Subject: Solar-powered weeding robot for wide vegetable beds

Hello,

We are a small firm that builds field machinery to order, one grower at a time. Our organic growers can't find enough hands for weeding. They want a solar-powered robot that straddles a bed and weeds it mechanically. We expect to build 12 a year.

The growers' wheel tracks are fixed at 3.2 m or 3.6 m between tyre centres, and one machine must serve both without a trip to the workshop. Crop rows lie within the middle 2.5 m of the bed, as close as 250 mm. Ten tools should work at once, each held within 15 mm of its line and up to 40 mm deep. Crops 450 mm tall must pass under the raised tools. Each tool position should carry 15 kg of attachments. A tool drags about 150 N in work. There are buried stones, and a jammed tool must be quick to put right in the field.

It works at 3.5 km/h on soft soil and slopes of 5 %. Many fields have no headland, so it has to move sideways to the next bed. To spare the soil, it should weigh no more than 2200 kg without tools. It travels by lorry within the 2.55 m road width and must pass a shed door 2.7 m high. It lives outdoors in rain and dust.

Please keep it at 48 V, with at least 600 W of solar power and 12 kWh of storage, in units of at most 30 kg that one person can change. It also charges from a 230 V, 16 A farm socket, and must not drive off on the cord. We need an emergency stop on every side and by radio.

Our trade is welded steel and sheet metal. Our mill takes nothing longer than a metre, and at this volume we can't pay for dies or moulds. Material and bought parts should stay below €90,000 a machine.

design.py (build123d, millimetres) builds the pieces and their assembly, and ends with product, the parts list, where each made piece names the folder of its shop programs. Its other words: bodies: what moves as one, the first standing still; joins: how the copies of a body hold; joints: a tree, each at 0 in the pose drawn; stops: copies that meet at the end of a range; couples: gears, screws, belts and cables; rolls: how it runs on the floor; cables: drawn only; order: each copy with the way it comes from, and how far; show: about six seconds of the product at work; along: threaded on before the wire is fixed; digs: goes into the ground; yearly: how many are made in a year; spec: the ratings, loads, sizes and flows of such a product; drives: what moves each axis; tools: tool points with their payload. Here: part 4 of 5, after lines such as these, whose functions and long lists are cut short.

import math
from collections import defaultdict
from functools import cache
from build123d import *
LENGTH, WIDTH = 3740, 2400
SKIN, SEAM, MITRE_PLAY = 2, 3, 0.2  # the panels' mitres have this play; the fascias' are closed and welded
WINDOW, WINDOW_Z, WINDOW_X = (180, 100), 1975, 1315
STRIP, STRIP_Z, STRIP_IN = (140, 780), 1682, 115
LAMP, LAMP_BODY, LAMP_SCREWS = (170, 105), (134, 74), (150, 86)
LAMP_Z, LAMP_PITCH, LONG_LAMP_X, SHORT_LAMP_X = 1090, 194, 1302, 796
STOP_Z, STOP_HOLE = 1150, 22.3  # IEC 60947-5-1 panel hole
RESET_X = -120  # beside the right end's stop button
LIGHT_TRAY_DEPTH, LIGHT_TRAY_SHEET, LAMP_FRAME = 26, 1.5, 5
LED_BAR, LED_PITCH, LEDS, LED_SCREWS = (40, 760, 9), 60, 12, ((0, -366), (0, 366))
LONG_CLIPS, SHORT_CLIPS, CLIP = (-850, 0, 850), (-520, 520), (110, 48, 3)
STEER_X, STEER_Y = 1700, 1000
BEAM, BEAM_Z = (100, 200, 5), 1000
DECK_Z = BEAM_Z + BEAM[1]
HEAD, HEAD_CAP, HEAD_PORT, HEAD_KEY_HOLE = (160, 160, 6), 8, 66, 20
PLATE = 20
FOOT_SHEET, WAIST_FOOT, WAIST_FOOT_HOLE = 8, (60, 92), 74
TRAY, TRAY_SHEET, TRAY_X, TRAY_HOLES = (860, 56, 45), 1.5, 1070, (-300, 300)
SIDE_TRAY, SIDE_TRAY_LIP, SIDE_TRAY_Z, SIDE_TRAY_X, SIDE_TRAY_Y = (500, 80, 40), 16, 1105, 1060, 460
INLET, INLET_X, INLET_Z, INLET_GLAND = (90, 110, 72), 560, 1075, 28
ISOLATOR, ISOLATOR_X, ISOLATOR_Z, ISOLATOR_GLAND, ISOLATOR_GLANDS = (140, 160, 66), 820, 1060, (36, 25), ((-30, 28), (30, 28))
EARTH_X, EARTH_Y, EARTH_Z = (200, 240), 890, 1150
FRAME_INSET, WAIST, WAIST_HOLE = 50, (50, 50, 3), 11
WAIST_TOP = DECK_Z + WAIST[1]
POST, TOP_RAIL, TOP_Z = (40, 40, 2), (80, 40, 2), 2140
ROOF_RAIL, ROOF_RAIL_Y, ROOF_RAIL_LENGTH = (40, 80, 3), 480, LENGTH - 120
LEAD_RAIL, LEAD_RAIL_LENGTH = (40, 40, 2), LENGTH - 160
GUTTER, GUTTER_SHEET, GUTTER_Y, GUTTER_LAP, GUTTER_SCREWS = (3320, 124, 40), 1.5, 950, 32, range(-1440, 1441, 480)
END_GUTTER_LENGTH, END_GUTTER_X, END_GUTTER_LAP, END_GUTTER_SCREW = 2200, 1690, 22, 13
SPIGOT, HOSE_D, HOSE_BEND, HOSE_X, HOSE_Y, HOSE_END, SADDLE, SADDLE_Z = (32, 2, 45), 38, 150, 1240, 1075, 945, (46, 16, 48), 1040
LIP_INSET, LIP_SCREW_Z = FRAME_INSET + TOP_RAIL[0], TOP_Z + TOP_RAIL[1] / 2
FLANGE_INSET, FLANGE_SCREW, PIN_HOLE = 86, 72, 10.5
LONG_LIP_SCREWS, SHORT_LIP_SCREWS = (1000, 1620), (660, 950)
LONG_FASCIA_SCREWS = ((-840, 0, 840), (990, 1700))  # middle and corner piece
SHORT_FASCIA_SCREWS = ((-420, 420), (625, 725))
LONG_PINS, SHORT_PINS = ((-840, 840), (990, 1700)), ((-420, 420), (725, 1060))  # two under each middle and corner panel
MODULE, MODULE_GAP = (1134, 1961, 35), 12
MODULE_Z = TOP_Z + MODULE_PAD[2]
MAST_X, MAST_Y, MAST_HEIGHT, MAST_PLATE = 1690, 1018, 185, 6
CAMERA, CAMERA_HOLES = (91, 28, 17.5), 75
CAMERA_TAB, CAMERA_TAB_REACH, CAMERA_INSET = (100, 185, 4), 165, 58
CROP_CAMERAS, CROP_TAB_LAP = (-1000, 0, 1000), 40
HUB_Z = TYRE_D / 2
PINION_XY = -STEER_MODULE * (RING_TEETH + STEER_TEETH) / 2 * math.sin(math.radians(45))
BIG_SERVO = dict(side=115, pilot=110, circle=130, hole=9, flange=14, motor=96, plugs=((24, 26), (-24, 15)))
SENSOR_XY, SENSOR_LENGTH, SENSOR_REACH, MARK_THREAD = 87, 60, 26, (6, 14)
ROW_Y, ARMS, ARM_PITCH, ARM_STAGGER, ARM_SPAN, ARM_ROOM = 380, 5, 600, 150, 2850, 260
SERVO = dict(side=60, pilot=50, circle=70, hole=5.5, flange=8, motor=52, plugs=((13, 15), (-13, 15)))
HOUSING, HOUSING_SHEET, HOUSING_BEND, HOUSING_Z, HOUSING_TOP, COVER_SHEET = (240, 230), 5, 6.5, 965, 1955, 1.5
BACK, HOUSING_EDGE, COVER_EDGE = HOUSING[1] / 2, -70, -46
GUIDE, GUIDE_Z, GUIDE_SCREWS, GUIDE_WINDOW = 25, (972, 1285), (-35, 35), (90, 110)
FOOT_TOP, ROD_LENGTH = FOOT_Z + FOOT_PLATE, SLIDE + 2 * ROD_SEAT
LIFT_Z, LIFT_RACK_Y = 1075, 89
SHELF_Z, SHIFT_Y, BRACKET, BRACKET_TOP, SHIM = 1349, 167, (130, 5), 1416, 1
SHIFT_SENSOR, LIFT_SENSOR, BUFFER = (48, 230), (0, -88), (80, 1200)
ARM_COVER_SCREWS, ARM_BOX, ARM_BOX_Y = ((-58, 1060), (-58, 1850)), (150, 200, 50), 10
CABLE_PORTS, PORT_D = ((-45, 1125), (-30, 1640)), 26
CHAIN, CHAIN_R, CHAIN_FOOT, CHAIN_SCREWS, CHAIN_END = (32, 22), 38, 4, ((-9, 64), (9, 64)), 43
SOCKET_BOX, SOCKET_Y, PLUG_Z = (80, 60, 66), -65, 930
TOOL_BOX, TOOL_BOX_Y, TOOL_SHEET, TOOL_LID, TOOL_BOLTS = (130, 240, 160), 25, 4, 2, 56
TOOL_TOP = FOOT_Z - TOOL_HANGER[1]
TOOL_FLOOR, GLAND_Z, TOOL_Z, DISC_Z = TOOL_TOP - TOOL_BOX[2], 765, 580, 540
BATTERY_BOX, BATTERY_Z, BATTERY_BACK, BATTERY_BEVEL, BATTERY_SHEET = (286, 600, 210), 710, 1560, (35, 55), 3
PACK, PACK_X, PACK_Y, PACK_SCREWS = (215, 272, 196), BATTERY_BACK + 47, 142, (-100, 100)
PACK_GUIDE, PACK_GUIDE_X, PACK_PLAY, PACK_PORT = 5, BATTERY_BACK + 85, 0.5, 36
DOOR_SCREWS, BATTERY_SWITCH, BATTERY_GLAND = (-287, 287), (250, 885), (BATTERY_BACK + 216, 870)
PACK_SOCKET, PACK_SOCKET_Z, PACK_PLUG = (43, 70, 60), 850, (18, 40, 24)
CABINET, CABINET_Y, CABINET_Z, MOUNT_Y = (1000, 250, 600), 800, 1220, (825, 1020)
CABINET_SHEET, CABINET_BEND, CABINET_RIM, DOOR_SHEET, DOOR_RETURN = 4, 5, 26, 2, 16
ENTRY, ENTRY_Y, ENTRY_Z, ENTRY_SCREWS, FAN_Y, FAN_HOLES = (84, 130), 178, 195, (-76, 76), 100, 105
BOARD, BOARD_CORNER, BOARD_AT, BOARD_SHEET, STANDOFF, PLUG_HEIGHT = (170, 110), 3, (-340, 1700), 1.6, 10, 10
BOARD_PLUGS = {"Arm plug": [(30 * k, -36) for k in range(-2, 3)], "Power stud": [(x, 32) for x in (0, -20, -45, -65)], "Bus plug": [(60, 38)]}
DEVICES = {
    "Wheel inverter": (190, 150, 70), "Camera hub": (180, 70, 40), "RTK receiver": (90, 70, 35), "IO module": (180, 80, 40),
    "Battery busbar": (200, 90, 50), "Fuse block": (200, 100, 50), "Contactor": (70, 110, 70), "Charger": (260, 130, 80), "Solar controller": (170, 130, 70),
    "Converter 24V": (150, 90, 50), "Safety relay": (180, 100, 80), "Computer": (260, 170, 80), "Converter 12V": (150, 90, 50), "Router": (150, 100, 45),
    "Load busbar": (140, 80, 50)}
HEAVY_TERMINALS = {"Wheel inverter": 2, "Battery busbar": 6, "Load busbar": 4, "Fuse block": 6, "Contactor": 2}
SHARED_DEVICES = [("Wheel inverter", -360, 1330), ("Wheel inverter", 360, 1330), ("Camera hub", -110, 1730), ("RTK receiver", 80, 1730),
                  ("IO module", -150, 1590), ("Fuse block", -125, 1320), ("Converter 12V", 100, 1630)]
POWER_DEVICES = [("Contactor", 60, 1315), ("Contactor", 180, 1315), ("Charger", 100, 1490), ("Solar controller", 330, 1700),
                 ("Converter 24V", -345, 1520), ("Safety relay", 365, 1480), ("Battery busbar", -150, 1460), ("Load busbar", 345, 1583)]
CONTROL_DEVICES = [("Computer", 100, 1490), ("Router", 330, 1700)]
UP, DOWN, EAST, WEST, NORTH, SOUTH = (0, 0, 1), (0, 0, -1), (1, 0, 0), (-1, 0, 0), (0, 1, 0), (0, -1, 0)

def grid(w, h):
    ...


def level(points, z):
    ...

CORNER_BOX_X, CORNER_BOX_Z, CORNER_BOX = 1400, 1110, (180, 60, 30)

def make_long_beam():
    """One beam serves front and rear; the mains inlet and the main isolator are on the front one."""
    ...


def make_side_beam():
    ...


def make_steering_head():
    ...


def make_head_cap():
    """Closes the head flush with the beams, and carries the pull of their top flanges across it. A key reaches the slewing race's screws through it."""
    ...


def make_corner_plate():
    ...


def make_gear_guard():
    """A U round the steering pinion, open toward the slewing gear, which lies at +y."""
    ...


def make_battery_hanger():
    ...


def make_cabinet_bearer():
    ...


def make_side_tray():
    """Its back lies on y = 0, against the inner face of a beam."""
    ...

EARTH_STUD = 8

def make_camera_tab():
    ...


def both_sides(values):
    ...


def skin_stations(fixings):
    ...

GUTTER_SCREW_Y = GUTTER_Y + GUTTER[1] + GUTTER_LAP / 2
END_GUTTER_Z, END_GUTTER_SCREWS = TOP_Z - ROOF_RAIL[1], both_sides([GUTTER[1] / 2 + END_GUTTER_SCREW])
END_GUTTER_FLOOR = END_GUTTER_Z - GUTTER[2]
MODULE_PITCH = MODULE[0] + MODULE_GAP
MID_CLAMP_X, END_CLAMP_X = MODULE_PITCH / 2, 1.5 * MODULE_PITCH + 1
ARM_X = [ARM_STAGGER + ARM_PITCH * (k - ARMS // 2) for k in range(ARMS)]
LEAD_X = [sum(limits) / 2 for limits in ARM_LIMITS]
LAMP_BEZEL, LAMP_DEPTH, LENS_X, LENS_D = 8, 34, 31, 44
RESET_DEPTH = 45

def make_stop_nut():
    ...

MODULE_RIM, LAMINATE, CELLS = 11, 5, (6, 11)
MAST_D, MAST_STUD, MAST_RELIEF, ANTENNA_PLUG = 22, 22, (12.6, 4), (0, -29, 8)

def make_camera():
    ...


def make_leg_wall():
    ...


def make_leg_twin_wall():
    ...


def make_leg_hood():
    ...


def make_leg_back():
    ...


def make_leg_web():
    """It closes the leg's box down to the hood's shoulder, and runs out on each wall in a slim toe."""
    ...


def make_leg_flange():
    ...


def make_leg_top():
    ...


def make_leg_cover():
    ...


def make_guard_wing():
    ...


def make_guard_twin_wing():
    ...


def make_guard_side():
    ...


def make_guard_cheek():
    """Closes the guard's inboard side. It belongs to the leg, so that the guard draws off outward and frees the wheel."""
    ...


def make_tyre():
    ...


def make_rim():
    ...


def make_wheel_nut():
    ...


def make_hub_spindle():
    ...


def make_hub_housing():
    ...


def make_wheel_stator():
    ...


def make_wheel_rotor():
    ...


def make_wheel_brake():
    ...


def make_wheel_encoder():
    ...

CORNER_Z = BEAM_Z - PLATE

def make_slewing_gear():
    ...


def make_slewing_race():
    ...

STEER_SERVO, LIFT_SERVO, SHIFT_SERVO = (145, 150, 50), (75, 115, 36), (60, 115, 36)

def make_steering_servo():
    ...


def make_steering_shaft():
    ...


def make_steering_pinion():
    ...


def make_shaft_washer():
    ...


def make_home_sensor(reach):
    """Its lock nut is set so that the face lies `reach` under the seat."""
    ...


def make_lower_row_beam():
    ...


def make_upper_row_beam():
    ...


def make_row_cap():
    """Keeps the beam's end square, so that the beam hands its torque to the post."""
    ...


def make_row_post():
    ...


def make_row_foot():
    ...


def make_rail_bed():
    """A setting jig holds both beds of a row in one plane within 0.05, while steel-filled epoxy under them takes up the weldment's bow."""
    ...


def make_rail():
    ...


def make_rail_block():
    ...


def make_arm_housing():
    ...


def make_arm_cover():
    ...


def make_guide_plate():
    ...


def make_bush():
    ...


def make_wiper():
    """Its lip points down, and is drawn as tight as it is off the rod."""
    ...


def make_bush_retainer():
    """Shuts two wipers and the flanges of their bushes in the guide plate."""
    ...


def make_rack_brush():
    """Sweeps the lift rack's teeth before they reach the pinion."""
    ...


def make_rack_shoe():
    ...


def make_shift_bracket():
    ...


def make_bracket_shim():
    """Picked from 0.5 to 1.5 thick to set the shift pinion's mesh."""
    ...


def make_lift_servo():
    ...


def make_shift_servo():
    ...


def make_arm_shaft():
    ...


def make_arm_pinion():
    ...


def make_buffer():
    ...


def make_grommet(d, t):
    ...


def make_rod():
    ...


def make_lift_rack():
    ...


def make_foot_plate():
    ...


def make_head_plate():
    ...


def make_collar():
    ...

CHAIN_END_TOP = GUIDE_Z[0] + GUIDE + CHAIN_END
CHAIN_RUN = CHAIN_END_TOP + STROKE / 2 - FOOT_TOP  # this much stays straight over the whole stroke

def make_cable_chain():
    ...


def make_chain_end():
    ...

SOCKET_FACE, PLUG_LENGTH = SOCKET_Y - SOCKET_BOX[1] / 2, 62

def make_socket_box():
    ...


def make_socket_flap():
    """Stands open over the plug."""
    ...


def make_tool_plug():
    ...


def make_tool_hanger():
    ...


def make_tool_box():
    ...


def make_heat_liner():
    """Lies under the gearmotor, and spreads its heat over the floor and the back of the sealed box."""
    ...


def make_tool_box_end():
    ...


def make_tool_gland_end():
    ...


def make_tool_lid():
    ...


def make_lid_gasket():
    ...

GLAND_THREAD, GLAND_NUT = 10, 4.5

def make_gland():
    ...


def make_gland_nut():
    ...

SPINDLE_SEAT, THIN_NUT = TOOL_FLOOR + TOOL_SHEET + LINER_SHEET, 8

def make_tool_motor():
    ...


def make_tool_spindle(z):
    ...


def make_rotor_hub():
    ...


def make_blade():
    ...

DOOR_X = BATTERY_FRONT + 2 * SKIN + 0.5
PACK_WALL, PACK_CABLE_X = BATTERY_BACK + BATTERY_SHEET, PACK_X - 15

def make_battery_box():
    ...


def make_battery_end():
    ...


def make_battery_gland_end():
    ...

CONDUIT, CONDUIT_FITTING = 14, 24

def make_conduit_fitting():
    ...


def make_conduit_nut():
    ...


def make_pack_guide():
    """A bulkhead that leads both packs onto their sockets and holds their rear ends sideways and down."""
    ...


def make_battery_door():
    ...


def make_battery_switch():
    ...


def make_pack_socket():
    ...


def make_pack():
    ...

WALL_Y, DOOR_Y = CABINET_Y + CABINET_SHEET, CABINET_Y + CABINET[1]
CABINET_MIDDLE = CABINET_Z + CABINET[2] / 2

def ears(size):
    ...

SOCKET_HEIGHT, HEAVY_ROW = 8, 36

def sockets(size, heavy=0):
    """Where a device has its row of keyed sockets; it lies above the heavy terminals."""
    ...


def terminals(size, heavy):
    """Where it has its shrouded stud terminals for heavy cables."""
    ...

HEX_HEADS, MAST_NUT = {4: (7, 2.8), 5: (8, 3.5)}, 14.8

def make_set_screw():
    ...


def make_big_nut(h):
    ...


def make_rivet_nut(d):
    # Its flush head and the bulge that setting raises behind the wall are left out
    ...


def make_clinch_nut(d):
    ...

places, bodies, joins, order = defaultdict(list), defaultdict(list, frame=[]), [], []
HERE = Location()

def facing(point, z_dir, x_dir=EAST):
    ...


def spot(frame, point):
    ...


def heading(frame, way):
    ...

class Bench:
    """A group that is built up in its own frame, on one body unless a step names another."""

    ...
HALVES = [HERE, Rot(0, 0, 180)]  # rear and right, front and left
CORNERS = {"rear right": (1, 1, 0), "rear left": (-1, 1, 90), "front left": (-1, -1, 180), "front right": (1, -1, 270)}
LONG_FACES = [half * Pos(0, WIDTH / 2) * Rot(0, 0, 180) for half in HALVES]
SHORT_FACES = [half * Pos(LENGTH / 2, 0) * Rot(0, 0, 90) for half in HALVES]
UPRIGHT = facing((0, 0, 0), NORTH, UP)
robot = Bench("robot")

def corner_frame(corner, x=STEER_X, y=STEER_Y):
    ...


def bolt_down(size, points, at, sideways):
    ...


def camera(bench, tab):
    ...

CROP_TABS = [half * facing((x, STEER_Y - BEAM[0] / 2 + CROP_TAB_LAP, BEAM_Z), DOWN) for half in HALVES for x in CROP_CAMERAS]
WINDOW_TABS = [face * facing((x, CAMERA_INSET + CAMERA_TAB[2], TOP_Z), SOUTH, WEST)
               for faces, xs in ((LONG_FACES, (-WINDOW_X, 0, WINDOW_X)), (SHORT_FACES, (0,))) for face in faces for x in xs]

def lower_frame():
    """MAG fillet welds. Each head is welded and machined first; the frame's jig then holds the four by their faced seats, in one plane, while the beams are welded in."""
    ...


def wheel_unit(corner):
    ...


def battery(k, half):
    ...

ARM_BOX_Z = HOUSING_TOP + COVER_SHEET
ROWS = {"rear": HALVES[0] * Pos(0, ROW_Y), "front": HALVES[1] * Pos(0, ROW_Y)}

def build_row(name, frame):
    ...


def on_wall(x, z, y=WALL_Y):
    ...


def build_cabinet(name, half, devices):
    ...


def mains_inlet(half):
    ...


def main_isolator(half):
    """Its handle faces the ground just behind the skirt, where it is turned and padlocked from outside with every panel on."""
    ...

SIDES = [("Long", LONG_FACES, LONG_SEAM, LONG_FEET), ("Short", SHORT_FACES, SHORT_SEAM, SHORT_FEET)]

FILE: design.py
FIXINGS = {"Long": (LONG_FASCIA_SCREWS, LONG_PINS, LONG_CLIPS, LONG_LIP_SCREWS), "Short": (SHORT_FASCIA_SCREWS, SHORT_PINS, SHORT_CLIPS, SHORT_LIP_SCREWS)}
MASTS = {"rear left": "RTK", "front right": "RTK", "rear right": "radio"}
LEAD_RAIL_Z = TOP_Z - LEAD_RAIL[1] / 2


def upper_frame():
    """MAG welds in a jig; the mitres are ground flush."""
    cage = Bench("upper frame")
    ring = [(kind, faces[k], seam, feet) for k in (0, 1) for kind, faces, seam, feet in reversed(SIDES)]
    waists, tops, posts = [], [], []
    for kind, face, _, feet in ring:
        waists += cage.weld(f"{kind} waist", face * Pos(0, FRAME_INSET + WAIST[0] / 2, DECK_Z + WAIST[1] / 2), waists[-1:] + waists[:len(waists) // 3])
        cage.weld("Waist foot", [face * Pos(x, FRAME_INSET + WAIST[0], DECK_Z) for x in feet], waists[-1:], heading(face, NORTH))
    for (kind, face, seam, _), waist in zip(ring, waists):
        stations = both_sides((seam, (LENGTH - POST[0]) / 2 - FRAME_INSET) if kind == "Long" else (seam,))
        posts.append(cage.weld("Post", [face * Pos(x, FRAME_INSET + POST[0] / 2, (WAIST_TOP + TOP_Z) / 2) * UPRIGHT for x in stations], [waist]))
    for (kind, face, _, _), under in zip(ring, posts):
        tops += cage.weld(f"{kind} top rail", face * Pos(0, FRAME_INSET + TOP_RAIL[0] / 2, LIP_SCREW_Z), under + tops[-1:] + tops[:len(tops) // 3])
    rails = [cage.weld("Roof rail", half * Pos(0, ROOF_RAIL_Y, TOP_Z - ROOF_RAIL[1] / 2), tops[::2], DOWN) for half in HALVES]
    lead_rail = cage.weld("Lead rail", Pos(0, 0, LEAD_RAIL_Z), tops[::2], DOWN)
    for half, rail in zip(HALVES, rails):
        cage.weld("Module pad", [half * Pos(x, ROOF_RAIL_Y, TOP_Z) for x in both_sides((MID_CLAMP_X, END_CLAMP_X))], rail)
    for k, corner in enumerate(CORNERS):
        if corner in MASTS:
            cage.weld("Mast plate", corner_frame(corner, MAST_X, MAST_Y) * Pos(0, 0, TOP_Z - MAST_PLATE), [tops[k], tops[(k + 1) % 4]], DOWN)
    for tab, top in zip(WINDOW_TABS, (1, 1, 1, 3, 3, 3, 0, 2)):
        cage.weld("Camera tab", tab, [tops[top]], DOWN)
    for (kind, face, _, _), waist, top in zip(ring, waists, tops):
        screws, panel_pins, clips, lips = FIXINGS[kind]
        cage.rivet_nuts(6, UP, [(x, FLANGE_SCREW, DECK_Z) for x in skin_stations(screws)], [waist], face)
        cage.rivet_nuts(5, SOUTH, [(x, LIP_INSET, LIP_SCREW_Z) for x in (*clips, *both_sides(lips))], [top], face)
        pins = [(x, FLANGE_SCREW, WAIST_TOP) for x in skin_stations(panel_pins)]
        cage.rivet_nuts(5, DOWN, pins, [waist], face)
        cage.screw("Screw M5x10", DOWN, pins, face)  # their heads are the pins that the panels drop over
    for half, top in zip(HALVES, tops[1::2]):
        eyes = [(x, LEAD_RAIL[0] / 2, LEAD_RAIL_Z) for x in LEAD_X]
        cage.rivet_nuts(6, SOUTH, eyes, lead_rail, half)
        cage.put("Lead hanger", [half * facing(p, SOUTH) for p in eyes], heading(half, NORTH), 16)
        cage.rivet_nuts(5, UP, [(x, GUTTER_SCREW_Y, TOP_Z) for x in GUTTER_SCREWS], [top], half)
        cage.put("Roof gutter", half * Pos(0, 0, TOP_Z), DOWN)
        cage.screw("Button M5x12", UP, [(x, GUTTER_SCREW_Y, TOP_Z - GUTTER_SHEET) for x in GUTTER_SCREWS], half)
    for half, rail in zip(HALVES, rails):
        cage.rivet_nuts(5, UP, [(x, ROOF_RAIL_Y, END_GUTTER_Z) for x in both_sides([END_GUTTER_X + u for u in END_GUTTER_SCREWS])], rail, half)
    for number, half in enumerate(HALVES, 1):
        gutter = Bench(f"end gutter {number}", half * Pos(END_GUTTER_X, 0, END_GUTTER_Z))  # TIG seams, watertight
        trough = gutter.put("End gutter", HERE)
        for side in (-1, 1):
            gutter.weld("Gutter end", facing((0, side * (END_GUTTER_LENGTH + GUTTER_SHEET) / 2, 0), SOUTH), trough, (0, side, 0))
            gutter.weld("Drain spigot", Pos(0, side * HOSE_Y, -GUTTER[2]), trough, DOWN)
        cage.fit(gutter, DOWN)
        cage.screw("Button M5x12", UP, [(x, y, -GUTTER_SHEET) for x in END_GUTTER_SCREWS for y in (-ROOF_RAIL_Y, ROOF_RAIL_Y)], gutter.frame)
    for tab in WINDOW_TABS:
        camera(cage, tab)
    robot.fit(cage, UP, 900)
    for _, face, _, feet in ring:
        bolt_down("Screw M10x30", [(x, FRAME_INSET + WAIST[0] + WAIST_FOOT_HOLE, DECK_Z + FOOT_SHEET) for x in feet], face, (0, -250, 0))


def drains():
    for n, spigot in enumerate(places["Drain spigot"], 1):
        drain = Bench(f"drain {n}", spigot)
        hose = drain.put("Drain hose", HERE)
        drain.put("Hose clip", HERE, UP, 40, join="clamp", to=hose)
        robot.fit(drain, DOWN, 45)
        joins.append([hose[0], f"Drain spigot-{n}", "press"])
    for half in HALVES:
        for side in (-1, 1):
            seat = half * on_wall(side * HOSE_X, SADDLE_Z, STEER_Y + BEAM[0] / 2)
            robot.put("Hose saddle", seat, DOWN, 105)
            robot.screw("Screw M5x10", DOWN, [(ear, 0, 3) for ear in ears(SADDLE)], seat)


def outward(x, z, inset=0):
    return facing((x, inset, z), SOUTH)


def inward(x, z, inset=SKIN):
    return facing((x, inset, z), NORTH, WEST)


HANDS = {-1: " left", 1: " right", 0: ""}


def corner_fascia(corner):
    """Two halves, held in a jig by their screw holes; the mitre is TIG welded from outside, ground flush and then coated."""
    sx, sy, _ = CORNERS[corner]
    long, short, hand = LONG_FACES[sy < 0], SHORT_FACES[sx < 0], sx * sy
    low, sheets = Bench(f"{corner} fascia"), []
    for piece, face in ((f"Long{HANDS[-hand]} fascia", long), (f"Short{HANDS[hand]} fascia", short)):
        sheets += low.weld(piece, face, sheets[:1], heading(face, SOUTH))
    for sheet, face, side, lamp_x in zip(sheets, (long, short), (-hand, hand), (LONG_LAMP_X, SHORT_LAMP_X)):
        for x in [side * (lamp_x + k * LAMP_PITCH) for k in (0, 1)]:
            seat = face * outward(x, LAMP_Z)
            low.put("Lamp frame", face * inward(x, LAMP_Z), heading(face, NORTH), 10, join="glue", to=[sheet])
            low.unit([("Lamp", seat, None), *[("Lamp lens", seat * Pos(s * LENS_X, 0, LAMP_BEZEL - 16), None) for s in (-1, 1)]], heading(face, SOUTH))
            low.screw("Button M4x12", DOWN, level(grid(*LAMP_SCREWS), LAMP_BEZEL - 2), seat)
    robot.fit(low, Vector(sx, sy).normalized(), 150)
    robot.screw("Screw M6x16", UP, [(-hand * x, FLANGE_SCREW, DECK_Z - SKIN) for x in LONG_FASCIA_SCREWS[1]], long, sideways=(900 * hand, 0, 0))
    robot.screw("Screw M6x16", UP, [(hand * x, FLANGE_SCREW, DECK_Z - SKIN) for x in SHORT_FASCIA_SCREWS[1]], short, sideways=(-250 * hand, 0, 0))


def skin(kind, face, label):
    long = kind == "Long"
    end = LENGTH / 2 if long else WIDTH / 2
    fascia_screws, _, clips, lip_screws = FIXINGS[kind]
    out = heading(face, SOUTH)
    for side, word in HANDS.items():
        if not side:
            low = Bench(f"{label} fascia", face)
            reset = face is SHORT_FACES[0]
            low.put("Reset fascia" if reset else f"{kind} fascia", HERE)
            low.unit([(piece, outward(0, STOP_Z), None) for piece in ("Stop base", "Stop button")], SOUTH)
            low.put("Panel nut", inward(0, STOP_Z), NORTH)
            if reset:
                low.put("Reset button", outward(RESET_X, STOP_Z), SOUTH)
                low.put("Panel nut", inward(RESET_X, STOP_Z), NORTH)
            robot.fit(low, out, 100)
            robot.screw("Screw M6x16", UP, [(x, FLANGE_SCREW, DECK_Z - SKIN) for x in fascia_screws[0]], face)

        high = Bench(f"{label}{word} panel", face)
        sheet = high.put(f"{kind}{word} panel", HERE)
        if long or not side:
            high.put("Window", inward(side * WINDOW_X, WINDOW_Z), NORTH, join="glue", to=sheet)
        if side:
            seat = inward(side * (end - STRIP_IN), STRIP_Z)
            high.put("Diffuser", seat, NORTH, join="glue", to=sheet)
            lights = Bench(f"{label}{word} light", face * seat)
            tray = lights.put("Light tray", HERE)
            lights.clinch_nuts(4, UP, level(LED_SCREWS, LIGHT_TRAY_DEPTH), tray)
            lights.put("LED bar", Pos(0, 0, LIGHT_TRAY_DEPTH + LIGHT_TRAY_SHEET))
            lights.screw("Button M4x12", DOWN, level(LED_SCREWS, LIGHT_TRAY_DEPTH + LIGHT_TRAY_SHEET + LED_BAR[2]))
            high.fit(lights, NORTH)
            joins.append([tray[0], sheet[0], "glue"])
        robot.fit(high, [(0, 0, 40), [150 * v for v in out]], None)  # its lip hooks over the top rail
        lip = LIP_INSET + SKIN  # a spanner reaches these screws between the lip and the solar modules
        if side:
            robot.screw("Hex M5x12", SOUTH, [(side * x, lip, LIP_SCREW_Z) for x in lip_screws], face)
        else:
            robot.put("Panel clip", [face * inward(x, LIP_SCREW_Z, lip) for x in clips], heading(face, NORTH), 20)
            robot.screw("Hex M5x16", SOUTH, [(x, lip + CLIP[2], LIP_SCREW_Z) for x in clips], face)


def roof():
    left, middle, right = (robot.unit([(piece, Pos(k * MODULE_PITCH, 0, MODULE_Z), None) for piece in ("Module frame", "Module laminate", "Module cells")], UP, 80)[0] for k in (-1, 0, 1))
    top = MODULE_Z + MODULE[2]
    for half, outer in zip(HALVES, (right, left)):
        robot.put("Module seal", half * Pos(MID_CLAMP_X, 0, MODULE_Z), UP, 40)
        for piece, x, held in (("Mid clamp", MID_CLAMP_X, [middle, outer]), ("End clamp", END_CLAMP_X, [outer])):
            robot.put(piece, [half * Pos(x, y, top) for y in (-ROOF_RAIL_Y, ROOF_RAIL_Y)], join="clamp", to=held)
            robot.screw("Screw M6x45", DOWN, [(x, y, top + 3) for y in (-ROOF_RAIL_Y, ROOF_RAIL_Y)], half)
    for corner, kind in MASTS.items():
        foot = corner_frame(corner, MAST_X, MAST_Y) * Pos(0, 0, TOP_Z)
        robot.put("Mast" if kind == "RTK" else "Radio antenna", foot)
        sx, sy, _ = CORNERS[corner]
        robot.put("Mast nut", foot * Pos(0, 0, -MAST_PLATE - MAST_NUT), [(0, 0, -25), (0, -170 * sy, 0), (-320 * sx, 0, 0), (0, 0, -1300)], None)  # over the end gutter
        if kind == "RTK":
            robot.unit([(piece, foot * Pos(0, 0, MAST_HEIGHT), None) for piece in ("Antenna base", "Antenna dome")])


lower_frame()
for corner in CORNERS:
    wheel_unit(corner)
for number, half in enumerate(HALVES, 1):
    battery(number, half)
for row_name, row_frame in ROWS.items():
    build_row(row_name, row_frame)
build_cabinet("Control cabinet", HALVES[0], CONTROL_DEVICES)
build_cabinet("Power cabinet", HALVES[1], POWER_DEVICES)
mains_inlet(HALVES[1])
main_isolator(HALVES[1])
upper_frame()
drains()
for corner in CORNERS:
    corner_fascia(corner)
for kind, faces, _, _ in SIDES:
    for number, face in enumerate(faces, 1):
        skin(kind, face, f"{kind.lower()} side {number}")
roof()
order += robot.steps


# Cables
# The ties that hold them to trays, beams and rails every 300 are left out, and cables that cross are drawn through each other

def route(d, *stretches):
    """Each stretch is a body and the corners of the way on it; they are rounded to four diameters, or two close ones to the largest radius that both can have."""
    way = [(body, Vector(p)) for body, points in stretches for p in points]
    straights = [b - a for (_, a), (_, b) in zip(way, way[1:])]
    runs = [0, *[4 * d * math.tan(math.radians(a.get_angle(b)) / 2) for a, b in zip(straights, straights[1:])], 0]
    through = [(*way[0], way[1][1] - way[0][1])]
    for k in range(1, len(way) - 1):
        body, corner = way[k]
        before, after = straights[k - 1], straights[k]
        run = runs[k] / max(1, (runs[k - 1] + runs[k]) / before.length, (runs[k] + runs[k + 1]) / after.length)
        for point, heading_there in ((corner - before.normalized() * run, before), (corner + after.normalized() * run, after)):
            if (point - through[-1][1]).length > 1 and (point - way[-1][1]).length > 1:
                through.append((body, point, heading_there))
    through.append((*way[-1], way[-1][1] - way[-2][1]))
    return [[body, [round(v, 1) for v in p], [round(v, 3) for v in w.normalized()]] for body, p, w in through]


def lead(d, through):
    cables.append({"d": d, "finish": "black rubber", "through": through})


def cable(d, *stretches):
    lead(d, route(d, *stretches))


def laid(frame, *points, body="frame"):
    return body, [spot(frame, p) for p in points]


def coil(start, end, r, turns, first):
    """The corners of a coiled length of radius r; it begins on the side `first`."""
    start, axis = Vector(start), Vector(end) - Vector(start)
    spoke = Vector(first).normalized() * r * math.sqrt(2)
    return [tuple(start + axis * k / (4 * turns) + spoke.rotate(Axis((0, 0, 0), axis), 90 * k)) for k in range(4 * turns + 1)]


class Wiring:
    """The sockets of one cabinet and the entries in its ends; side is -1 or 1 along x."""

    def __init__(self, half, devices):
        self.half, self.free, self.used = half, defaultdict(list), {-1: 0, 1: 0}
        for name, x, z in SHARED_DEVICES + devices:
            size, heavy = DEVICES[name], HEAVY_TERMINALS.get(name, 0)
            for key, spots in ((name, sockets(size, heavy)), (name + " stud", terminals(size, heavy))):
                self.free[key] += [(x + u, WALL_Y + size[2] + SOCKET_HEIGHT, z + v) for u, v in spots]
        for name, spots in BOARD_PLUGS.items():
            self.free[name] = [(BOARD_AT[0] - u, WALL_Y + STANDOFF + BOARD_SHEET + PLUG_HEIGHT, BOARD_AT[1] + v) for u, v in spots]

    def socket(self, name, near, lane):
        x, y, z = min(self.free[name], key=lambda p: abs(p[0] - near))
        self.free[name].remove((x, y, z))
        return [(x, y, z), (x, lane, z)]

    def link(self, d, lane, a, near_a, b, near_b):
        cable(d, laid(self.half, *self.socket(a, near_a, lane), *self.socket(b, near_b, lane)[::-1]))

    def out(self, name, side, lane, z, reach, near=280):
        """From a socket through an entry to a corner beside the cabinet."""
        return laid(self.half, *self.socket(name, side * near, lane), (side * 460, lane, z), (side * reach, lane, z))

    def upper(self, name, side, near=280):
        row, column = divmod(self.used[side], 5)
        self.used[side] += 1
        lane, z, reach = 950 + 14 * column, CABINET_MIDDLE + ENTRY_Z + 22 * row - 10, 640 - 12 * column - 18 * row
        return self.out(name, side, lane, z, reach, near), side * reach, lane, z


LOWER_ENTRY = [CABINET_MIDDLE - ENTRY_Z + z for z in (-35, 0, 35)]
TRAY_ENDS = (TRAY_X - TRAY[0] / 2 + 20, TRAY_X + TRAY[0] / 2 + 50)
LOOP_Z, ARCH_Z, LEAD_Z = BEAM_Z - 15, 1500, TOP_Z - ROOF_RAIL[1] - 17  # the arch gives the wheel's cables a metre to twist in
STOP_LOOP = (LENGTH / 2 - 78, WIDTH / 2 - 90, STOP_Z + 25)
CROSSING_X, UNDER_GUTTER = 1585, 2080  # between the arms' reach and the end gutter; under the long gutter


def wheel_cables(box, corner):
    half, side = box.half, CORNERS[corner][0] * CORNERS[corner][1]
    for source, d, lane in (("Wheel inverter stud", 20, STEER_Y - 16), ("Wheel inverter", 8, STEER_Y - 1)):  # phases; encoder, Hall sensors and brake
        z = DECK_Z + 16
        cable(d, box.out(source, side, lane, LOWER_ENTRY[0], 560, 400), laid(half, *[(side * x, lane, h) for x, h in ((TRAY_ENDS[0], z), (TRAY_ENDS[1], z), (TRAY_ENDS[1], ARCH_Z), (STEER_X, ARCH_Z))]),
              laid(half, *[(side * (STEER_X + x), lane, z) for x, z in ((0, LOOP_Z - 40), (-100, 845), (-100, HUB_Z + 102))], body=f"{corner} leg"))
    for (plug, _), (source, d, lane, top) in zip(BIG_SERVO["plugs"], (("Fuse block", 11, 967, 1440), ("Wheel inverter", 8, 956, 1410))):  # steering power; CAN
        x, y, z = spot(corner_frame(corner) * Pos(PINION_XY, PINION_XY) * Rot(0, 0, 45), (plug, 0, BEAM_Z + sum(STEER_SERVO) + 10))
        tray = [(side * TRAY_ENDS[0], lane, DECK_Z + 8), (side * 1440, lane, DECK_Z + 8), (side * 1440, lane, top)]
        cable(d, box.out(source, side, lane, LOWER_ENTRY[0], 560), laid(half, *tray), laid(HERE, (x, y, top), (x, y, z)))


def corner_cables(box, side):
    """Lamps, light strips, the steering's home sensor and the packs' CAN meet at the corner's box."""
    ports = sorted(CORNER_BOX_X + u for u, _ in sockets(CORNER_BOX))
    face, z = STEER_Y + BEAM[0] / 2 + CORNER_BOX[2] + SOCKET_HEIGHT, CORNER_BOX_Z + sockets(CORNER_BOX)[0][1]
    plug, bar, end_x, end_y = LAMP_DEPTH + 8, SKIN + LIGHT_TRAY_DEPTH + LIGHT_TRAY_SHEET + LED_BAR[2] / 2, LENGTH / 2, WIDTH / 2
    foot, strip_x, strip_y, down_y = STRIP_Z - LED_BAR[1] / 2, end_x - STRIP_IN, end_y - STRIP_IN, face + 2
    ways = [*[([(x, end_y - plug, LAMP_Z), (x, face + 46, LAMP_Z)], 46) for x in (LONG_LAMP_X, LONG_LAMP_X + LAMP_PITCH)],
            *[([(end_x - plug, y, LAMP_Z), (x, y, LAMP_Z), (x, face + lane, LAMP_Z)], lane) for y, x, lane in ((SHORT_LAMP_X, 1800, 40), (SHORT_LAMP_X + LAMP_PITCH, 1806, 46))],
            ([(strip_x, end_y - bar, foot), (strip_x, end_y - bar, 1258), (strip_x, down_y, 1258), (strip_x, down_y, 1170)], 34),
            ([(end_x - bar, strip_y, foot), (end_x - bar, strip_y, 1264), (strip_x - 15, down_y, 1264), (strip_x - 15, down_y, 1140)], 28),
            ([(STEER_X + SENSOR_XY, STEER_Y + SENSOR_XY, z) for z in (CORNER_Z + SENSOR_LENGTH, CORNER_Z + SENSOR_LENGTH + 26)], 22)]
    for (way, lane), x in zip(ways, [ports[k] for k in (3, 2, 4, 5, 6, 7, 8)]):
        cable(4.5, laid(box.half, *[(side * u, v, w) for u, v, w in (*way, (x, face + lane, z), (x, face, z))]))
    feed = [(1050, 1075, LOWER_ENTRY[1]), (1180, face + 2, 1120), (ports[0], face + 46, z), (ports[0], face, z)]
    cable(9, box.out("IO module", side, 1005, LOWER_ENTRY[1], 600), laid(box.half, *[(side * u, v, w) for u, v, w in feed]))
    if side > 0:
        (x, low), wall, high = BATTERY_GLAND, BATTERY_BOX[1] / 2, 1140
        cable(CONDUIT, laid(box.half, (x, wall - GLAND_THREAD, low), (x, wall + 170, low), (1795, wall + 170, high), (1795, face + 44, high), (ports[1], face + 44, z + 88),
                            (ports[1], face + 44, z), (ports[1], face, z)))


def stop_loop():
    """Four cores, for two channels, from the safety relay through all four buttons and back."""
    x, y, z = STOP_LOOP
    long, short = (lambda s: [(s * 5, WIDTH / 2 - 52, STOP_Z), (s * 5, y, STOP_Z), (s * 60, y, z)]), (lambda s: [(LENGTH / 2 - 52, s * 5, STOP_Z), (x, s * 5, STOP_Z), (x, s * 60, z)])
    ends = [[power.out("Safety relay", 1, lane, LOWER_ENTRY[2], reach), laid(power.half, (reach, 1075, LOWER_ENTRY[2]), (reach, 1075, z), (reach + 50 * s, y, z))]
            for lane, reach, s in ((995, 610, -1), (987, 630, 1))]
    cable(6, *ends[0], laid(power.half, *long(1)[::-1]))
    cable(6, *ends[1], laid(power.half, STOP_LOOP, *short(1)[::-1]))
    cable(6, laid(control.half, *long(1), STOP_LOOP, *short(1)[::-1]))
    for half, other in (HALVES, HALVES[::-1]):
        cable(6, laid(half, *long(-1), (-x, y, z)), laid(other, *short(-1)[::-1]))
    way = [(-620, 1075, LOWER_ENTRY[2]), *level([(-620, 1075), (-670, y), (-x, y), (-x, 60 - RESET_X)], z - 8), (-x, -RESET_X, STOP_Z), (RESET_DEPTH - LENGTH / 2, -RESET_X, STOP_Z)]
    cable(6, power.out("Safety relay", -1, 1011, LOWER_ENTRY[2], 620), laid(power.half, *way))  # the reset button


def isolator_cables():
    top, z = ISOLATOR_Z + ISOLATOR[1] / 2 + ISOLATOR_GLAND[1], CABINET_MIDDLE + ENTRY_Z - 42
    for (u, out), source, lane in zip(ISOLATOR_GLANDS, ("Battery busbar stud", "Load busbar stud"), (995, 960)):
        x, y = ISOLATOR_X + u, STEER_Y + BEAM[0] / 2 + out
        cable(24, power.out(source, 1, lane, z, x, 500), laid(power.half, (x, y, 1400), (x, y, top)))


def camera_cables(box, number):
    for tab, x in zip(CROP_TABS[3 * number:], CROP_CAMERAS):
        start, riser, lane, z = box.upper("Camera hub", 1 if x > 0 else -1)
        y, low = STEER_Y - BEAM[0] / 2 + CROP_TAB_LAP - CAMERA_TAB_REACH + CAMERA[1] / 2, BEAM_Z - CAMERA_TAB[2] - CAMERA[2] / 2
        cable(4.5, start, laid(box.half, (riser, 865, z), (riser, 865, low), (x, 865, low), (x, y, low)))
    inset, plug, z = CAMERA_INSET - CAMERA[2] / 2, WINDOW_Z - CAMERA[1] / 2, WINDOW_Z - 50
    for x in (-WINDOW_X, 0, WINDOW_X, None):
        side = -1 if x in (-WINDOW_X, 0) else 1
        start, riser, lane, _ = box.upper("Camera hub", side)
        if x is None:  # along the roof rail, and under the end gutter
            last, track = (LENGTH / 2 - inset, 0), ROOF_RAIL_Y + 12
            way = [*level([(riser, lane), (riser, track), (CROSSING_X, track)], LEAD_Z + 13), *level([(CROSSING_X, track), (1760, track), (1760, 0)], END_GUTTER_FLOOR - 4)]
        else:  # along the top rail, under the gutter
            last, track = (x, WIDTH / 2 - inset), WIDTH / 2 - LIP_INSET + 15 + 8 * (x == 0)
            way = level([(riser, lane), (riser, track), (x, track)], TOP_Z - GUTTER[2] - 4)
        cable(4.5, start, laid(box.half, *way, *level([way[-1][:2], last], z), (*last, plug)))


def roof_cable(box, name, side, *way):
    start, riser, lane, _ = box.upper(name, side)
    cable(6, start, laid(box.half, (riser, lane, way[0][2]), *way))


def radio_lead(box, name, side, offset, *way):
    """One of the two leads in the radio antenna's stud. It hangs lowest over the end gutter, and drips off there."""
    x, beside = MAST_X + offset, GUTTER_Y - 24 + offset
    last = [(CROSSING_X, beside, UNDER_GUTTER), (x, beside, UNDER_GUTTER), (x, MAST_Y, UNDER_GUTTER - 10), (x, MAST_Y, TOP_Z - MAST_STUD)]
    roof_cable(box, name, side, *way, *[(side * u, side * v, w) for u, v, w in last])

def arm_cables(box, row, k):
    label, frame = f"{row} {k + 1}", ROWS[row] * Pos(ARM_X[k], 0)
    on = lambda *points: laid(frame, *points, body=f"carriage {label}")
    under = lambda *points: laid(frame, *points, body=f"lift {label}")
    start, riser, lane, _ = box.upper("Arm plug", -1, near=400)
    track, socket, eye_y, roof, z = ROOF_RAIL_Y + 45 + 12 * k, ARM_BOX_Z + ARM_BOX[2] + 14, LEAD_RAIL[0] / 2 + 17, MODULE_Z + 14, LEAD_Z + 22
    near, far = Vector(LEAD_X[k], eye_y, z), Vector(ARM_X[k], ROW_Y, z)
    tail = (far - near).normalized() * 60
    turns = coil(near + tail, far - tail, 33, 20, DOWN)  # 220 long when closed, 880 when drawn out: it is taut over the whole travel
    fixed = [*level([(riser, lane), (riser, track), (LEAD_X[k], track), (LEAD_X[k], ROW_Y + 45)], LEAD_Z), *level([(LEAD_X[k], ROW_Y + 45), (LEAD_X[k], eye_y)], roof)]
    cable(11, start, laid(box.half, *fixed, tuple(near), *turns[1:40]), laid(box.half, *turns[40:-1], tuple(far), (ARM_X[k], ROW_Y, socket), body=f"carriage {label}"))

    (low_x, low_z), (high_x, high_z), wall = *CABLE_PORTS, 92
    rear, top = BACK + sum(LIFT_SERVO) + 10, SHELF_Z + sum(SHIFT_SERVO) + 10
    (power_x, _), (bus_x, _) = SERVO["plugs"]
    cable(6, on((low_x - 5, wall, ARM_BOX_Z), (low_x - 5, wall, low_z), (low_x + 25, rear + 26, low_z), (bus_x, rear + 26, LIFT_Z), (bus_x, rear, LIFT_Z)))
    cable(6, on((low_x + 2, wall, ARM_BOX_Z), (low_x + 2, wall, low_z), (low_x + 45, rear + 26, low_z), (power_x, rear + 26, LIFT_Z), (power_x, rear, LIFT_Z)))
    cable(6, on((high_x + 1, wall, ARM_BOX_Z), (high_x + 1, wall, high_z), (bus_x, SHIFT_Y, high_z), (bus_x, SHIFT_Y, top)))
    cable(6, on((high_x, wall - 7, ARM_BOX_Z), (high_x, wall - 7, high_z - 6), (high_x, 135, high_z - 6), (power_x, SHIFT_Y, high_z - 40), (power_x, SHIFT_Y, top)))
    cable(4.5, on((high_x - 7, wall, ARM_BOX_Z), (high_x - 7, wall, high_z), (high_x - 7, 140, high_z), (*SHIFT_SENSOR, high_z + 40), (*SHIFT_SENSOR, SHELF_Z + 34)))
    cable(4.5, on((-19, wall, ARM_BOX_Z), (-19, wall, low_z + 35), (-45, 55, low_z + 35), (-45, -70, low_z + 35), (*LIFT_SENSOR, low_z), (*LIFT_SENSOR, GUIDE_Z[0] + GUIDE + 34)))
    turn, bottom = low_z + 70, GUIDE_Z[0] + 9
    down = route(6, on((-8, wall, ARM_BOX_Z), (-8, wall, turn), (-36, 60, turn), (-36, -CHAIN_R, turn), (-36, -CHAIN_R, bottom), (0, -CHAIN_R, bottom), (0, -CHAIN_R, CHAIN_END_TOP)))
    onward = route(6, under((0, CHAIN_R, FOOT_TOP + CHAIN_RUN), (0, CHAIN_R, PLUG_Z + 5), (0, SOCKET_Y + SOCKET_BOX[1] / 2, PLUG_Z + 5)))
    lead(6, down + onward)
    lead(CHAIN[1], [down[-1], onward[0]])  # the chain's rolling length
    tip, end, z = SOCKET_FACE - PLUG_LENGTH, TOOL_BOX_Y + TOOL_BOX[1] / 2 + 55, TOOL_TOP + 30
    cable(6, under((0, tip, PLUG_Z), (0, tip - 28, PLUG_Z), (60, tip - 28, z + 20), *coil((80, -130, z), (80, 130, z), 22, 12, (1, 0, 1)),
                   (74, end, GLAND_Z + 20), (0, end, GLAND_Z), (0, 95, GLAND_Z), (0, 95, SPINDLE_SEAT + 59.5)))


def in_side_trays(d, side, offset, z, layer=0):
    """From beside a cabinet down into the long beam's side tray, and round the corner into the side beam's; offset is from the beams."""
    x, y, half = STEER_X - BEAM[0] / 2 - offset, STEER_Y - BEAM[0] / 2 - offset, SIDE_TRAY[0] / 2 + 24 + offset / 2
    floor = SIDE_TRAY_Z + TRAY_SHEET + (d + 0.5) * (layer + 0.5) + 0.5
    return [(side * 680, y, z), (side * 740, y, floor), (side * (SIDE_TRAY_X + half), y, floor), (side * x, SIDE_TRAY_Y + half, floor)]


def crossing(d, a, b, side, lane, offset, layer):
    """From the power cabinet round the end of the rows to the control cabinet."""
    ends = []
    for box, name, s in ((power, a, side), (control, b, -side)):
        ends.append(box.out(name, s, lane, LOWER_ENTRY[2], 580)[1] + laid(box.half, *in_side_trays(d, s, offset, LOWER_ENTRY[2], layer))[1])
    cable(d, ("frame", ends[0] + ends[1][::-1]))


def pack_cables(side):
    for n, y in enumerate((PACK_Y, -PACK_Y)):
        way = in_side_trays(28, side, 64 - 28 * n, LOWER_ENTRY[1])
        x, _, z = way[-1]
        way += [(x, min(y + 150, SIDE_TRAY_Y - SIDE_TRAY[0] / 2 + 26), z), *[(side * PACK_CABLE_X, y, h) for h in (z + 7, PACK_SOCKET_Z + PACK_SOCKET[2] / 2)]]
        cable(28, power.out("Battery busbar stud", side, 955 + 29 * n, LOWER_ENTRY[1], 580), laid(power.half, *way))
    x, z = DOOR_X - 14, BATTERY_SWITCH[1]
    cable(3, laid(HALVES[side < 0], (x, BATTERY_SWITCH[0] - 11, z), (x, PACK_Y, z), (PACK_X + PACK[0], PACK_Y, z)))
    cable(3, laid(HALVES[side < 0], (x, BATTERY_SWITCH[0], z - 11), (x, BATTERY_SWITCH[0], z - 30), (x, -PACK_Y, z - 30), (PACK_X + PACK[0], -PACK_Y, z - 30)))
    (gland_x, gland_z), beside = BATTERY_GLAND, BATTERY_BOX[1] / 2 - GLAND_THREAD
    for y, h in ((PACK_Y + 30, z - 45), (30 - PACK_Y, z - 52)):  # CAN
        cable(3, laid(HALVES[side < 0], (gland_x, beside + 8, gland_z), (gland_x, beside - 4, gland_z), (x, beside - 4, h), (x, y, h), (PACK_X + PACK[0], y, h)))


def earth_wires(box, name):
    """From a case in the cabinet to the cabinet's own stud, and from the cabinet across its rubber mounts to the frame."""
    inner, outer = EARTH_X
    start = box.socket(name, inner, 940)
    cable(4, laid(box.half, *start, (inner, 940, CABINET_Z + 30), (inner, EARTH_Y, CABINET_Z + 30), (inner, EARTH_Y, CABINET_Z + CABINET_SHEET + EARTH_STUD)))
    cable(4, laid(box.half, (outer, EARTH_Y, CABINET_Z - EARTH_STUD), (outer, EARTH_Y, EARTH_Z), (outer, STEER_Y - BEAM[0] / 2 - EARTH_STUD, EARTH_Z)))


# Supply rails. A cable carries both poles unless it is called a single core.
#   230 V, 10 A: the mains inlet with its 16 A RCBO, cable 9 with earth, to the charger; from there earth wires to cabinet and frame.
#   48 V, 800 A peak: four packs of 200 A, each by cable 28 (2 x 35 mm2) and its own fuse to the battery busbar. The charger (40 A) and the solar controller (15 A) feed it there.
#   Main isolator: from the battery busbar, single cores 24 (150 mm2), to the load busbar. Every load hangs on the load busbar, and every source on the battery busbar,
#     so this one padlocked handle parts all drives and controls from the packs, the roof and the mains.
#   48 V drives, 470 A steady and 750 A peak: the load busbar through two contactors in series to the power cabinet's fuse block, single cores 24,
#     and half of it on to the control cabinet's, single cores 20 (95 mm2).
#   24 V, 30 A: Converter 24V, fed from the load busbar, to the safety relay and both IO modules.
#   12 V, 20 A: a Converter 12V in each cabinet, fed from the load busbar, to that cabinet's camera hub and receiver, and to the computer and router.
#   36 V, 3 x 7 A: each solar module by cable 6 to an input and breaker of its own on the solar controller. None is in series, so no lead passes 45 V.
# Loads
#   Wheel motor, 48 A steady and 100 A peak: fuse block, cable 22 (2 x 16 mm2), its inverter, phases 20. Its brake, encoder and Hall sensors: the same inverter, cable 8.
#   Steering servo with brake and encoder, 18 A steady and 30 A peak: fuse block, cable 11 (2 x 6 mm2) to its M23 socket; CAN and 24 V from the inverter, cable 8.
#   Arm, 21 A steady and 23 A peak, 25 A fuse: row board (fed by two single cores 10 for each pole), cable 11 to the arm box; from there two cables 6, one for 48 V
#     and one for CAN, to each of the lift and shift servos with their brakes, and one to the tool. The box fuses these outlets: lift 15 A, shift and tool 10 A.
#     It makes 24 V, 0.5 A, for both home sensors, cable 4.5, reads them on its two inputs and reports them over CAN.
#   Lamps, light strips, steering sensors and the packs' CAN: IO module, cable 9 to the corner box, then 4.5 or the conduit. Fan: IO module, cable 4.5.
#   Four stop buttons: a loop of their own, cable 6, two channels in series, to the safety relay. It drops both contactors and the 24 V that enables
#     the inverters and holds the wheel brakes off; all brakes then close. The relay's radio stop has its own coaxial cable 6 to the 868 MHz element of the
#     roof's radio antenna. Only the blue reset button, on a cable 6 of its own, arms the relay again.
#   Drive-away interlock: the charger's contact and the inlet's switch in series, each on a cable 6, to a wheel inverter's inhibit input, and on through the enable cables
#     to the other three. The contact is open while the mains is on the inlet, and the switch while a plug is in it; the wheels then stay braked.
#   Cameras: camera hub, cable 4.5; the far hub reaches the computer by an active optical USB 3 cable. Antennas: receivers and router, cable 6.
cables = []
control, power = Wiring(HALVES[0], CONTROL_DEVICES), Wiring(HALVES[1], POWER_DEVICES)
for number, (box, row_name) in enumerate(zip((control, power), ROWS)):
    camera_cables(box, number)
    for k in range(ARMS):
        arm_cables(box, row_name, k)
    x, top = ANTENNA_PLUG[1], TOP_Z + MAST_HEIGHT + ANTENNA_PLUG[2]
    over_lip = [(200 - MAST_X, GUTTER_Y - 30, z) for z in (UNDER_GUTTER, TOP_Z - 2)] + [(200 - MAST_X, MAST_Y, TOP_Z - 2)]
    roof_cable(box, "RTK receiver", -1, *over_lip, *[(u - MAST_X, MAST_Y, z) for u, z in ((130, TOP_Z + 5), (17, TOP_Z + 5), (17, top - 70), (-x, top - 30), (-x, top))])
    for side in (-1, 1):
        wheel_cables(box, f"{row_name} {'right' if (side > 0) == (box is control) else 'left'}")
        corner_cables(box, side)
        box.link(22, 1030, "Fuse block stud", side * 500, "Wheel inverter stud", side * 500)
        box.link(6, 920, "IO module", side * 500, "Wheel inverter", side * 500)
    for lane in range(930, 970, 12):
        box.link(10, lane, "Fuse block", -500, "Power stud", 0)
    box.link(6, 900, "IO module", -500, "Bus plug", 0)
    box.link(6, 905, "Converter 12V", 0, "Camera hub", 0)
    box.link(6, 912, "Converter 12V", 0, "RTK receiver", 0)
    box.link(6, 910, "Wheel inverter", -280, "Wheel inverter", 280)  # enable
    fan = (30 - CABINET[0] / 2, CABINET_Y + FAN_Y, CABINET_MIDDLE)
    cable(4.5, laid(box.half, fan, (fan[0] + 40, *fan[1:]), *box.socket("IO module", -500, 912)[::-1]))
radio_lead(control, "Router", 1, 3)
radio_lead(power, "Safety relay", -1, -3, *level([(-CROSSING_X, GUTTER_Y), (-CROSSING_X, 80 - GUTTER_Y)], END_GUTTER_Z - 10))
for k in (-1, 0, 1):
    roof_cable(power, "Solar controller", 1, (k * MODULE_PITCH, 830, UNDER_GUTTER), *[(k * MODULE_PITCH, y, MODULE_Z + MODULE[2] - LAMINATE - 12) for y in (830, 780)])
for side in (-1, 1):
    pack_cables(side)
inlet_y = STEER_Y + BEAM[0] / 2 + INLET[2] / 2
cable(9, power.out("Charger", 1, 1008, LOWER_ENTRY[2], INLET_X), laid(power.half, (INLET_X, inlet_y, LOWER_ENTRY[2]), (INLET_X, inlet_y, INLET_Z + INLET[1] / 2 + 20)))
earth_wires(power, "Charger")
earth_wires(control, "Computer")
stop_loop()
isolator_cables()
for link in ((24, 960, "Contactor stud", 0, "Contactor stud", 500), (24, 1030, "Load busbar stud", 500, "Contactor stud", 0), (24, 1005, "Contactor stud", 500, "Fuse block stud", 0),
             (24, 935, "Battery busbar stud", -500, "Load busbar stud", 0), (24, 985, "Load busbar stud", 0, "Fuse block stud", -500),  # the minus
             (6, 915, "Contactor", 0, "Safety relay", 0), (6, 925, "Contactor", 500, "Safety relay", 0), (6, 935, "Safety relay", 0, "IO module", 0),
             (6, 925, "Safety relay", 500, "Wheel inverter", 500), (6, 945, "Converter 24V", 0, "Safety relay", 0),
             (12, 945, "Battery busbar", 0, "Charger", 40), (9, 925, "Battery busbar", 0, "Solar controller", 0), (9, 1025, "Load busbar", -500, "Converter 24V", 0),
             (9, 905, "Load busbar", 0, "Converter 12V", 0), (9, 905, "Converter 24V", 0, "IO module", 0)):
    power.link(*link)
for source, lane, x in (("Charger", 1008, INLET_X - INLET_GLAND - 4), ("Wheel inverter", 1000, INLET_X - INLET_GLAND + 4)):  # drive-away interlock, through the inlet's switch
    z = LOWER_ENTRY[2] - 17
    cable(6, power.out(source, 1, lane, z, x, 500), laid(power.half, (x, inlet_y, z), (x, inlet_y, INLET_Z + INLET[1] / 2 + 20)))
for link in ((9, 935, "Converter 12V", 0, "Computer", 0), (6, 905, "Converter 12V", 500, "Router", 500), (6, 920, "Computer", 500, "Router", 0),
             (6, 945, "Computer", 0, "Camera hub", 0), (6, 925, "Computer", 100, "RTK receiver", 500), (6, 915, "Computer", 0, "IO module", 0)):
    control.link(*link)
for n in range(2):
    crossing(20, "Fuse block stud", "Fuse block stud", 1, 950 + 22 * n, 12 + 3 * n, n)
for n, (a, b) in enumerate((("Load busbar", "Converter 12V"), ("IO module", "IO module"), ("Wheel inverter", "Wheel inverter"), ("Camera hub", "Computer"), ("RTK receiver", "Computer"))):
    crossing(9, a, b, -1, 948 + 13 * n, (7, 17, 7, 17, 12)[n], n // 2)


if __name__ == "__main__":
    assembly = Compound(children=[
        *[at * make_corner_plate() for at in places["Corner plate"]],  # Corner plate
        *[at * make_steering_head() for at in places["Steering head"]],  # Steering head
        *[at * make_head_cap() for at in places["Head cap"]],  # Head cap
        *[at * make_grommet(HEAD_PORT, HEAD_CAP) for at in places["Head grommet"]],  # Head grommet
        *[at * make_gear_guard() for at in places["Gear guard"]],  # Gear guard
        *[at * make_long_beam() for at in places["Long beam"]],  # Long beam
        *[at * make_side_beam() for at in places["Side beam"]],  # Side beam
        *[at * make_battery_hanger() for at in places["Battery hanger"]],  # Battery hanger
        *[at * make_cabinet_bearer() for at in places["Cabinet bearer"]],  # Cabinet bearer
        *[at * make_camera_tab() for at in places["Camera tab"]],  # Camera tab
        *[at * make_rivet_nut(10) for at in places["Rivet nut M10"]],  # Rivet nut M10
        *[at * make_rivet_nut(8) for at in places["Rivet nut M8"]],  # Rivet nut M8
        *[at * make_side_tray() for at in places["Side tray"]],  # Side tray
        *[at * make_camera() for at in places["Camera"]],  # Camera
        *[at * make_leg_flange() for at in places["Leg flange"]],  # Leg flange
        *[at * make_leg_wall() for at in places["Leg wall"]],  # Leg wall
        *[at * make_leg_twin_wall() for at in places["Leg twin wall"]],  # Leg twin wall
        *[at * make_leg_hood() for at in places["Leg hood"]],  # Leg hood
        *[at * make_leg_back() for at in places["Leg back"]],  # Leg back
        *[at * make_leg_web() for at in places["Leg web"]],  # Leg web
        *[at * make_leg_top() for at in places["Leg top"]],  # Leg top
        *[at * make_guard_cheek() for at in places["Guard cheek"]],  # Guard cheek
        *[at * make_hub_spindle() for at in places["Hub spindle"]],  # Hub spindle
        *[at * make_hub_housing() for at in places["Hub housing"]],  # Hub housing
        *[at * make_wheel_stator() for at in places["Wheel stator"]],  # Wheel stator
        *[at * make_wheel_rotor() for at in places["Wheel rotor"]],  # Wheel rotor
        *[at * make_wheel_brake() for at in places["Wheel brake"]],  # Wheel brake
        *[at * make_wheel_encoder() for at in places["Wheel encoder"]],  # Wheel encoder
        *[at * make_leg_cover() for at in places["Leg cover"]],  # Leg cover
        *[at * make_clinch_nut(5) for at in places["Clinch nut M5"]],  # Clinch nut M5
        *[at * make_rim() for at in places["Rim"]],  # Rim
        *[at * make_tyre() for at in places["Tyre"]],  # Tyre
        *[at * make_wheel_nut() for at in places["Wheel nut"]],  # Wheel nut
        *[at * make_guard_side() for at in places["Guard side"]],  # Guard side
        *[at * make_guard_wing() for at in places["Guard wing"]],  # Guard wing
        *[at * make_guard_twin_wing() for at in places["Guard twin wing"]],  # Guard twin wing
        *[at * make_slewing_gear() for at in places["Slewing gear"]],  # Slewing gear
        *[at * make_slewing_race() for at in places["Slewing race"]],  # Slewing race
        *[at * make_steering_servo() for at in places["Steering servo"]],  # Steering servo
        *[at * make_steering_shaft() for at in places["Steering shaft"]],  # Steering shaft
        *[at * make_steering_pinion() for at in places["Steering pinion"]],  # Steering pinion
        *[at * make_shaft_washer() for at in places["Shaft washer"]],  # Shaft washer
        *[at * make_home_sensor(PLATE) for at in places["Steering sensor"]],  # Steering sensor
        *[at * make_home_sensor(SENSOR_REACH) for at in places["Home sensor"]],  # Home sensor
        *[at * make_battery_box() for at in places["Battery box"]],  # Battery box
        *[at * make_battery_end() for at in places["Battery end"]],  # Battery end
        *[at * make_battery_gland_end() for at in places["Battery gland end"]],  # Battery gland end
        *[at * make_pack_guide() for at in places["Pack guide"]],  # Pack guide
        *[at * make_conduit_fitting() for at in places["Conduit fitting"]],  # Conduit fitting
        *[at * make_conduit_nut() for at in places["Conduit nut"]],  # Conduit nut
        *[at * make_clinch_nut(6) for at in places["Clinch nut M6"]],  # Clinch nut M6
        *[at * make_grommet(PACK_PORT, BATTERY_SHEET) for at in places["Battery grommet"]],  # Battery grommet
        *[at * make_pack_socket() for at in places["Pack socket"]],  # Pack socket
        *[at * make_pack() for at in places["Battery pack"]],  # Battery pack
        *[at * make_battery_door() for at in places["Battery door"]],  # Battery door
        *[at * make_battery_switch() for at in places["Battery switch"]],  # Battery switch
        *[at * make_stop_nut() for at in places["Panel nut"]],  # Panel nut
        *[at * make_row_foot() for at in places["Row foot"]],  # Row foot
        *[at * make_lower_row_beam() for at in places["Lower row beam"]],  # Lower row beam
        *[at * make_row_post() for at in places["Row post"]],  # Row post
        *[at * make_upper_row_beam() for at in places["Upper row beam"]],  # Upper row beam
        *[at * make_row_cap() for at in places["Row cap"]],  # Row cap
        *[at * make_rail_bed() for at in places["Rail bed"]],  # Rail bed
        *[at * make_rail() for at in places["Rail"]],  # Rail
        *[at * make_arm_housing() for at in places["Arm housing"]],  # Arm housing
        *[at * make_grommet(PORT_D, HOUSING_SHEET) for at in places["Grommet"]],  # Grommet
        *[at * make_rail_block() for at in places["Rail block"]],  # Rail block
        *[at * make_bracket_shim() for at in places["Bracket shim"]],  # Bracket shim
        *[at * make_shift_bracket() for at in places["Shift bracket"]],  # Shift bracket
        *[at * make_shift_servo() for at in places["Shift servo"]],  # Shift servo
        *[at * make_arm_shaft() for at in places["Shift shaft"]],  # Shift shaft
        *[at * make_arm_pinion() for at in places["Arm pinion"]],  # Arm pinion
        *[at * make_set_screw() for at in places["Set screw"]],  # Set screw
        *[at * make_rack_shoe() for at in places["Rack shoe"]],  # Rack shoe
        *[at * make_rack_brush() for at in places["Rack brush"]],  # Rack brush
        *[at * make_guide_plate() for at in places["Guide plate"]],  # Guide plate
        *[at * make_bush() for at in places["Bush"]],  # Bush
        *[at * make_wiper() for at in places["Wiper"]],  # Wiper
        *[at * make_bush_retainer() for at in places["Bush retainer"]],  # Bush retainer
        *[at * make_foot_plate() for at in places["Foot plate"]],  # Foot plate
        *[at * make_rod() for at in places["Rod"]],  # Rod
        *[at * make_lift_rack() for at in places["Lift rack"]],  # Lift rack
        *[at * make_socket_box() for at in places["Socket box"]],  # Socket box
        *[at * make_socket_flap() for at in places["Socket flap"]],  # Socket flap
        *[at * make_tool_plug() for at in places["Tool plug"]],  # Tool plug
        *[at * make_tool_box() for at in places["Tool box"]],  # Tool box
        *[at * make_tool_gland_end() for at in places["Tool gland end"]],  # Tool gland end
        *[at * make_tool_box_end() for at in places["Tool box end"]],  # Tool box end
        *[at * make_tool_hanger() for at in places["Tool hanger"]],  # Tool hanger
        *[at * make_heat_liner() for at in places["Heat liner"]],  # Heat liner
        *[at * make_tool_motor() for at in places["Tool motor"]],  # Tool motor
        *[at * make_tool_spindle(TOOL_Z) for at in places["Tool spindle"]],  # Tool spindle
        *[at * make_tool_motor() for at in places["Disc motor"]],  # Disc motor
        *[at * make_tool_spindle(DISC_Z) for at in places["Disc spindle"]],  # Disc spindle
        *[at * make_gland() for at in places["Gland"]],  # Gland
        *[at * make_gland_nut() for at in places["Gland nut"]],  # Gland nut
        *[at * make_tool_lid() for at in places["Tool lid"]],  # Tool lid
        *[at * make_lid_gasket() for at in places["Lid gasket"]],  # Lid gasket
        *[at * make_big_nut(THIN_NUT) for at in places["Thin nut"]],  # Thin nut
        *[at * make_rotor_hub() for at in places["Rotor hub"]],  # Rotor hub
        *[at * make_blade() for at in places["Blade"]],  # Blade
        *[at * make_cable_chain() for at in places["Cable chain"]],  # Cable chain
        *[at * make_chain_end() for at in places["Chain end"]],  # Chain end
        *[at * make_collar() for at in places["Collar"]],  # Collar
        *[at * make_head_plate() for at in places["Head plate"]],  # Head plate
        *[at * make_lift_servo() for at in places["Lift servo"]],  # Lift servo
        *[at * make_arm_shaft() for at in places["Lift shaft"]],  # Lift shaft
        *[at * make_buffer() for at in places["Buffer"]],  # Buffer
        *[at * make_arm_cover() for at in places["Arm cover"]],  # Arm cover
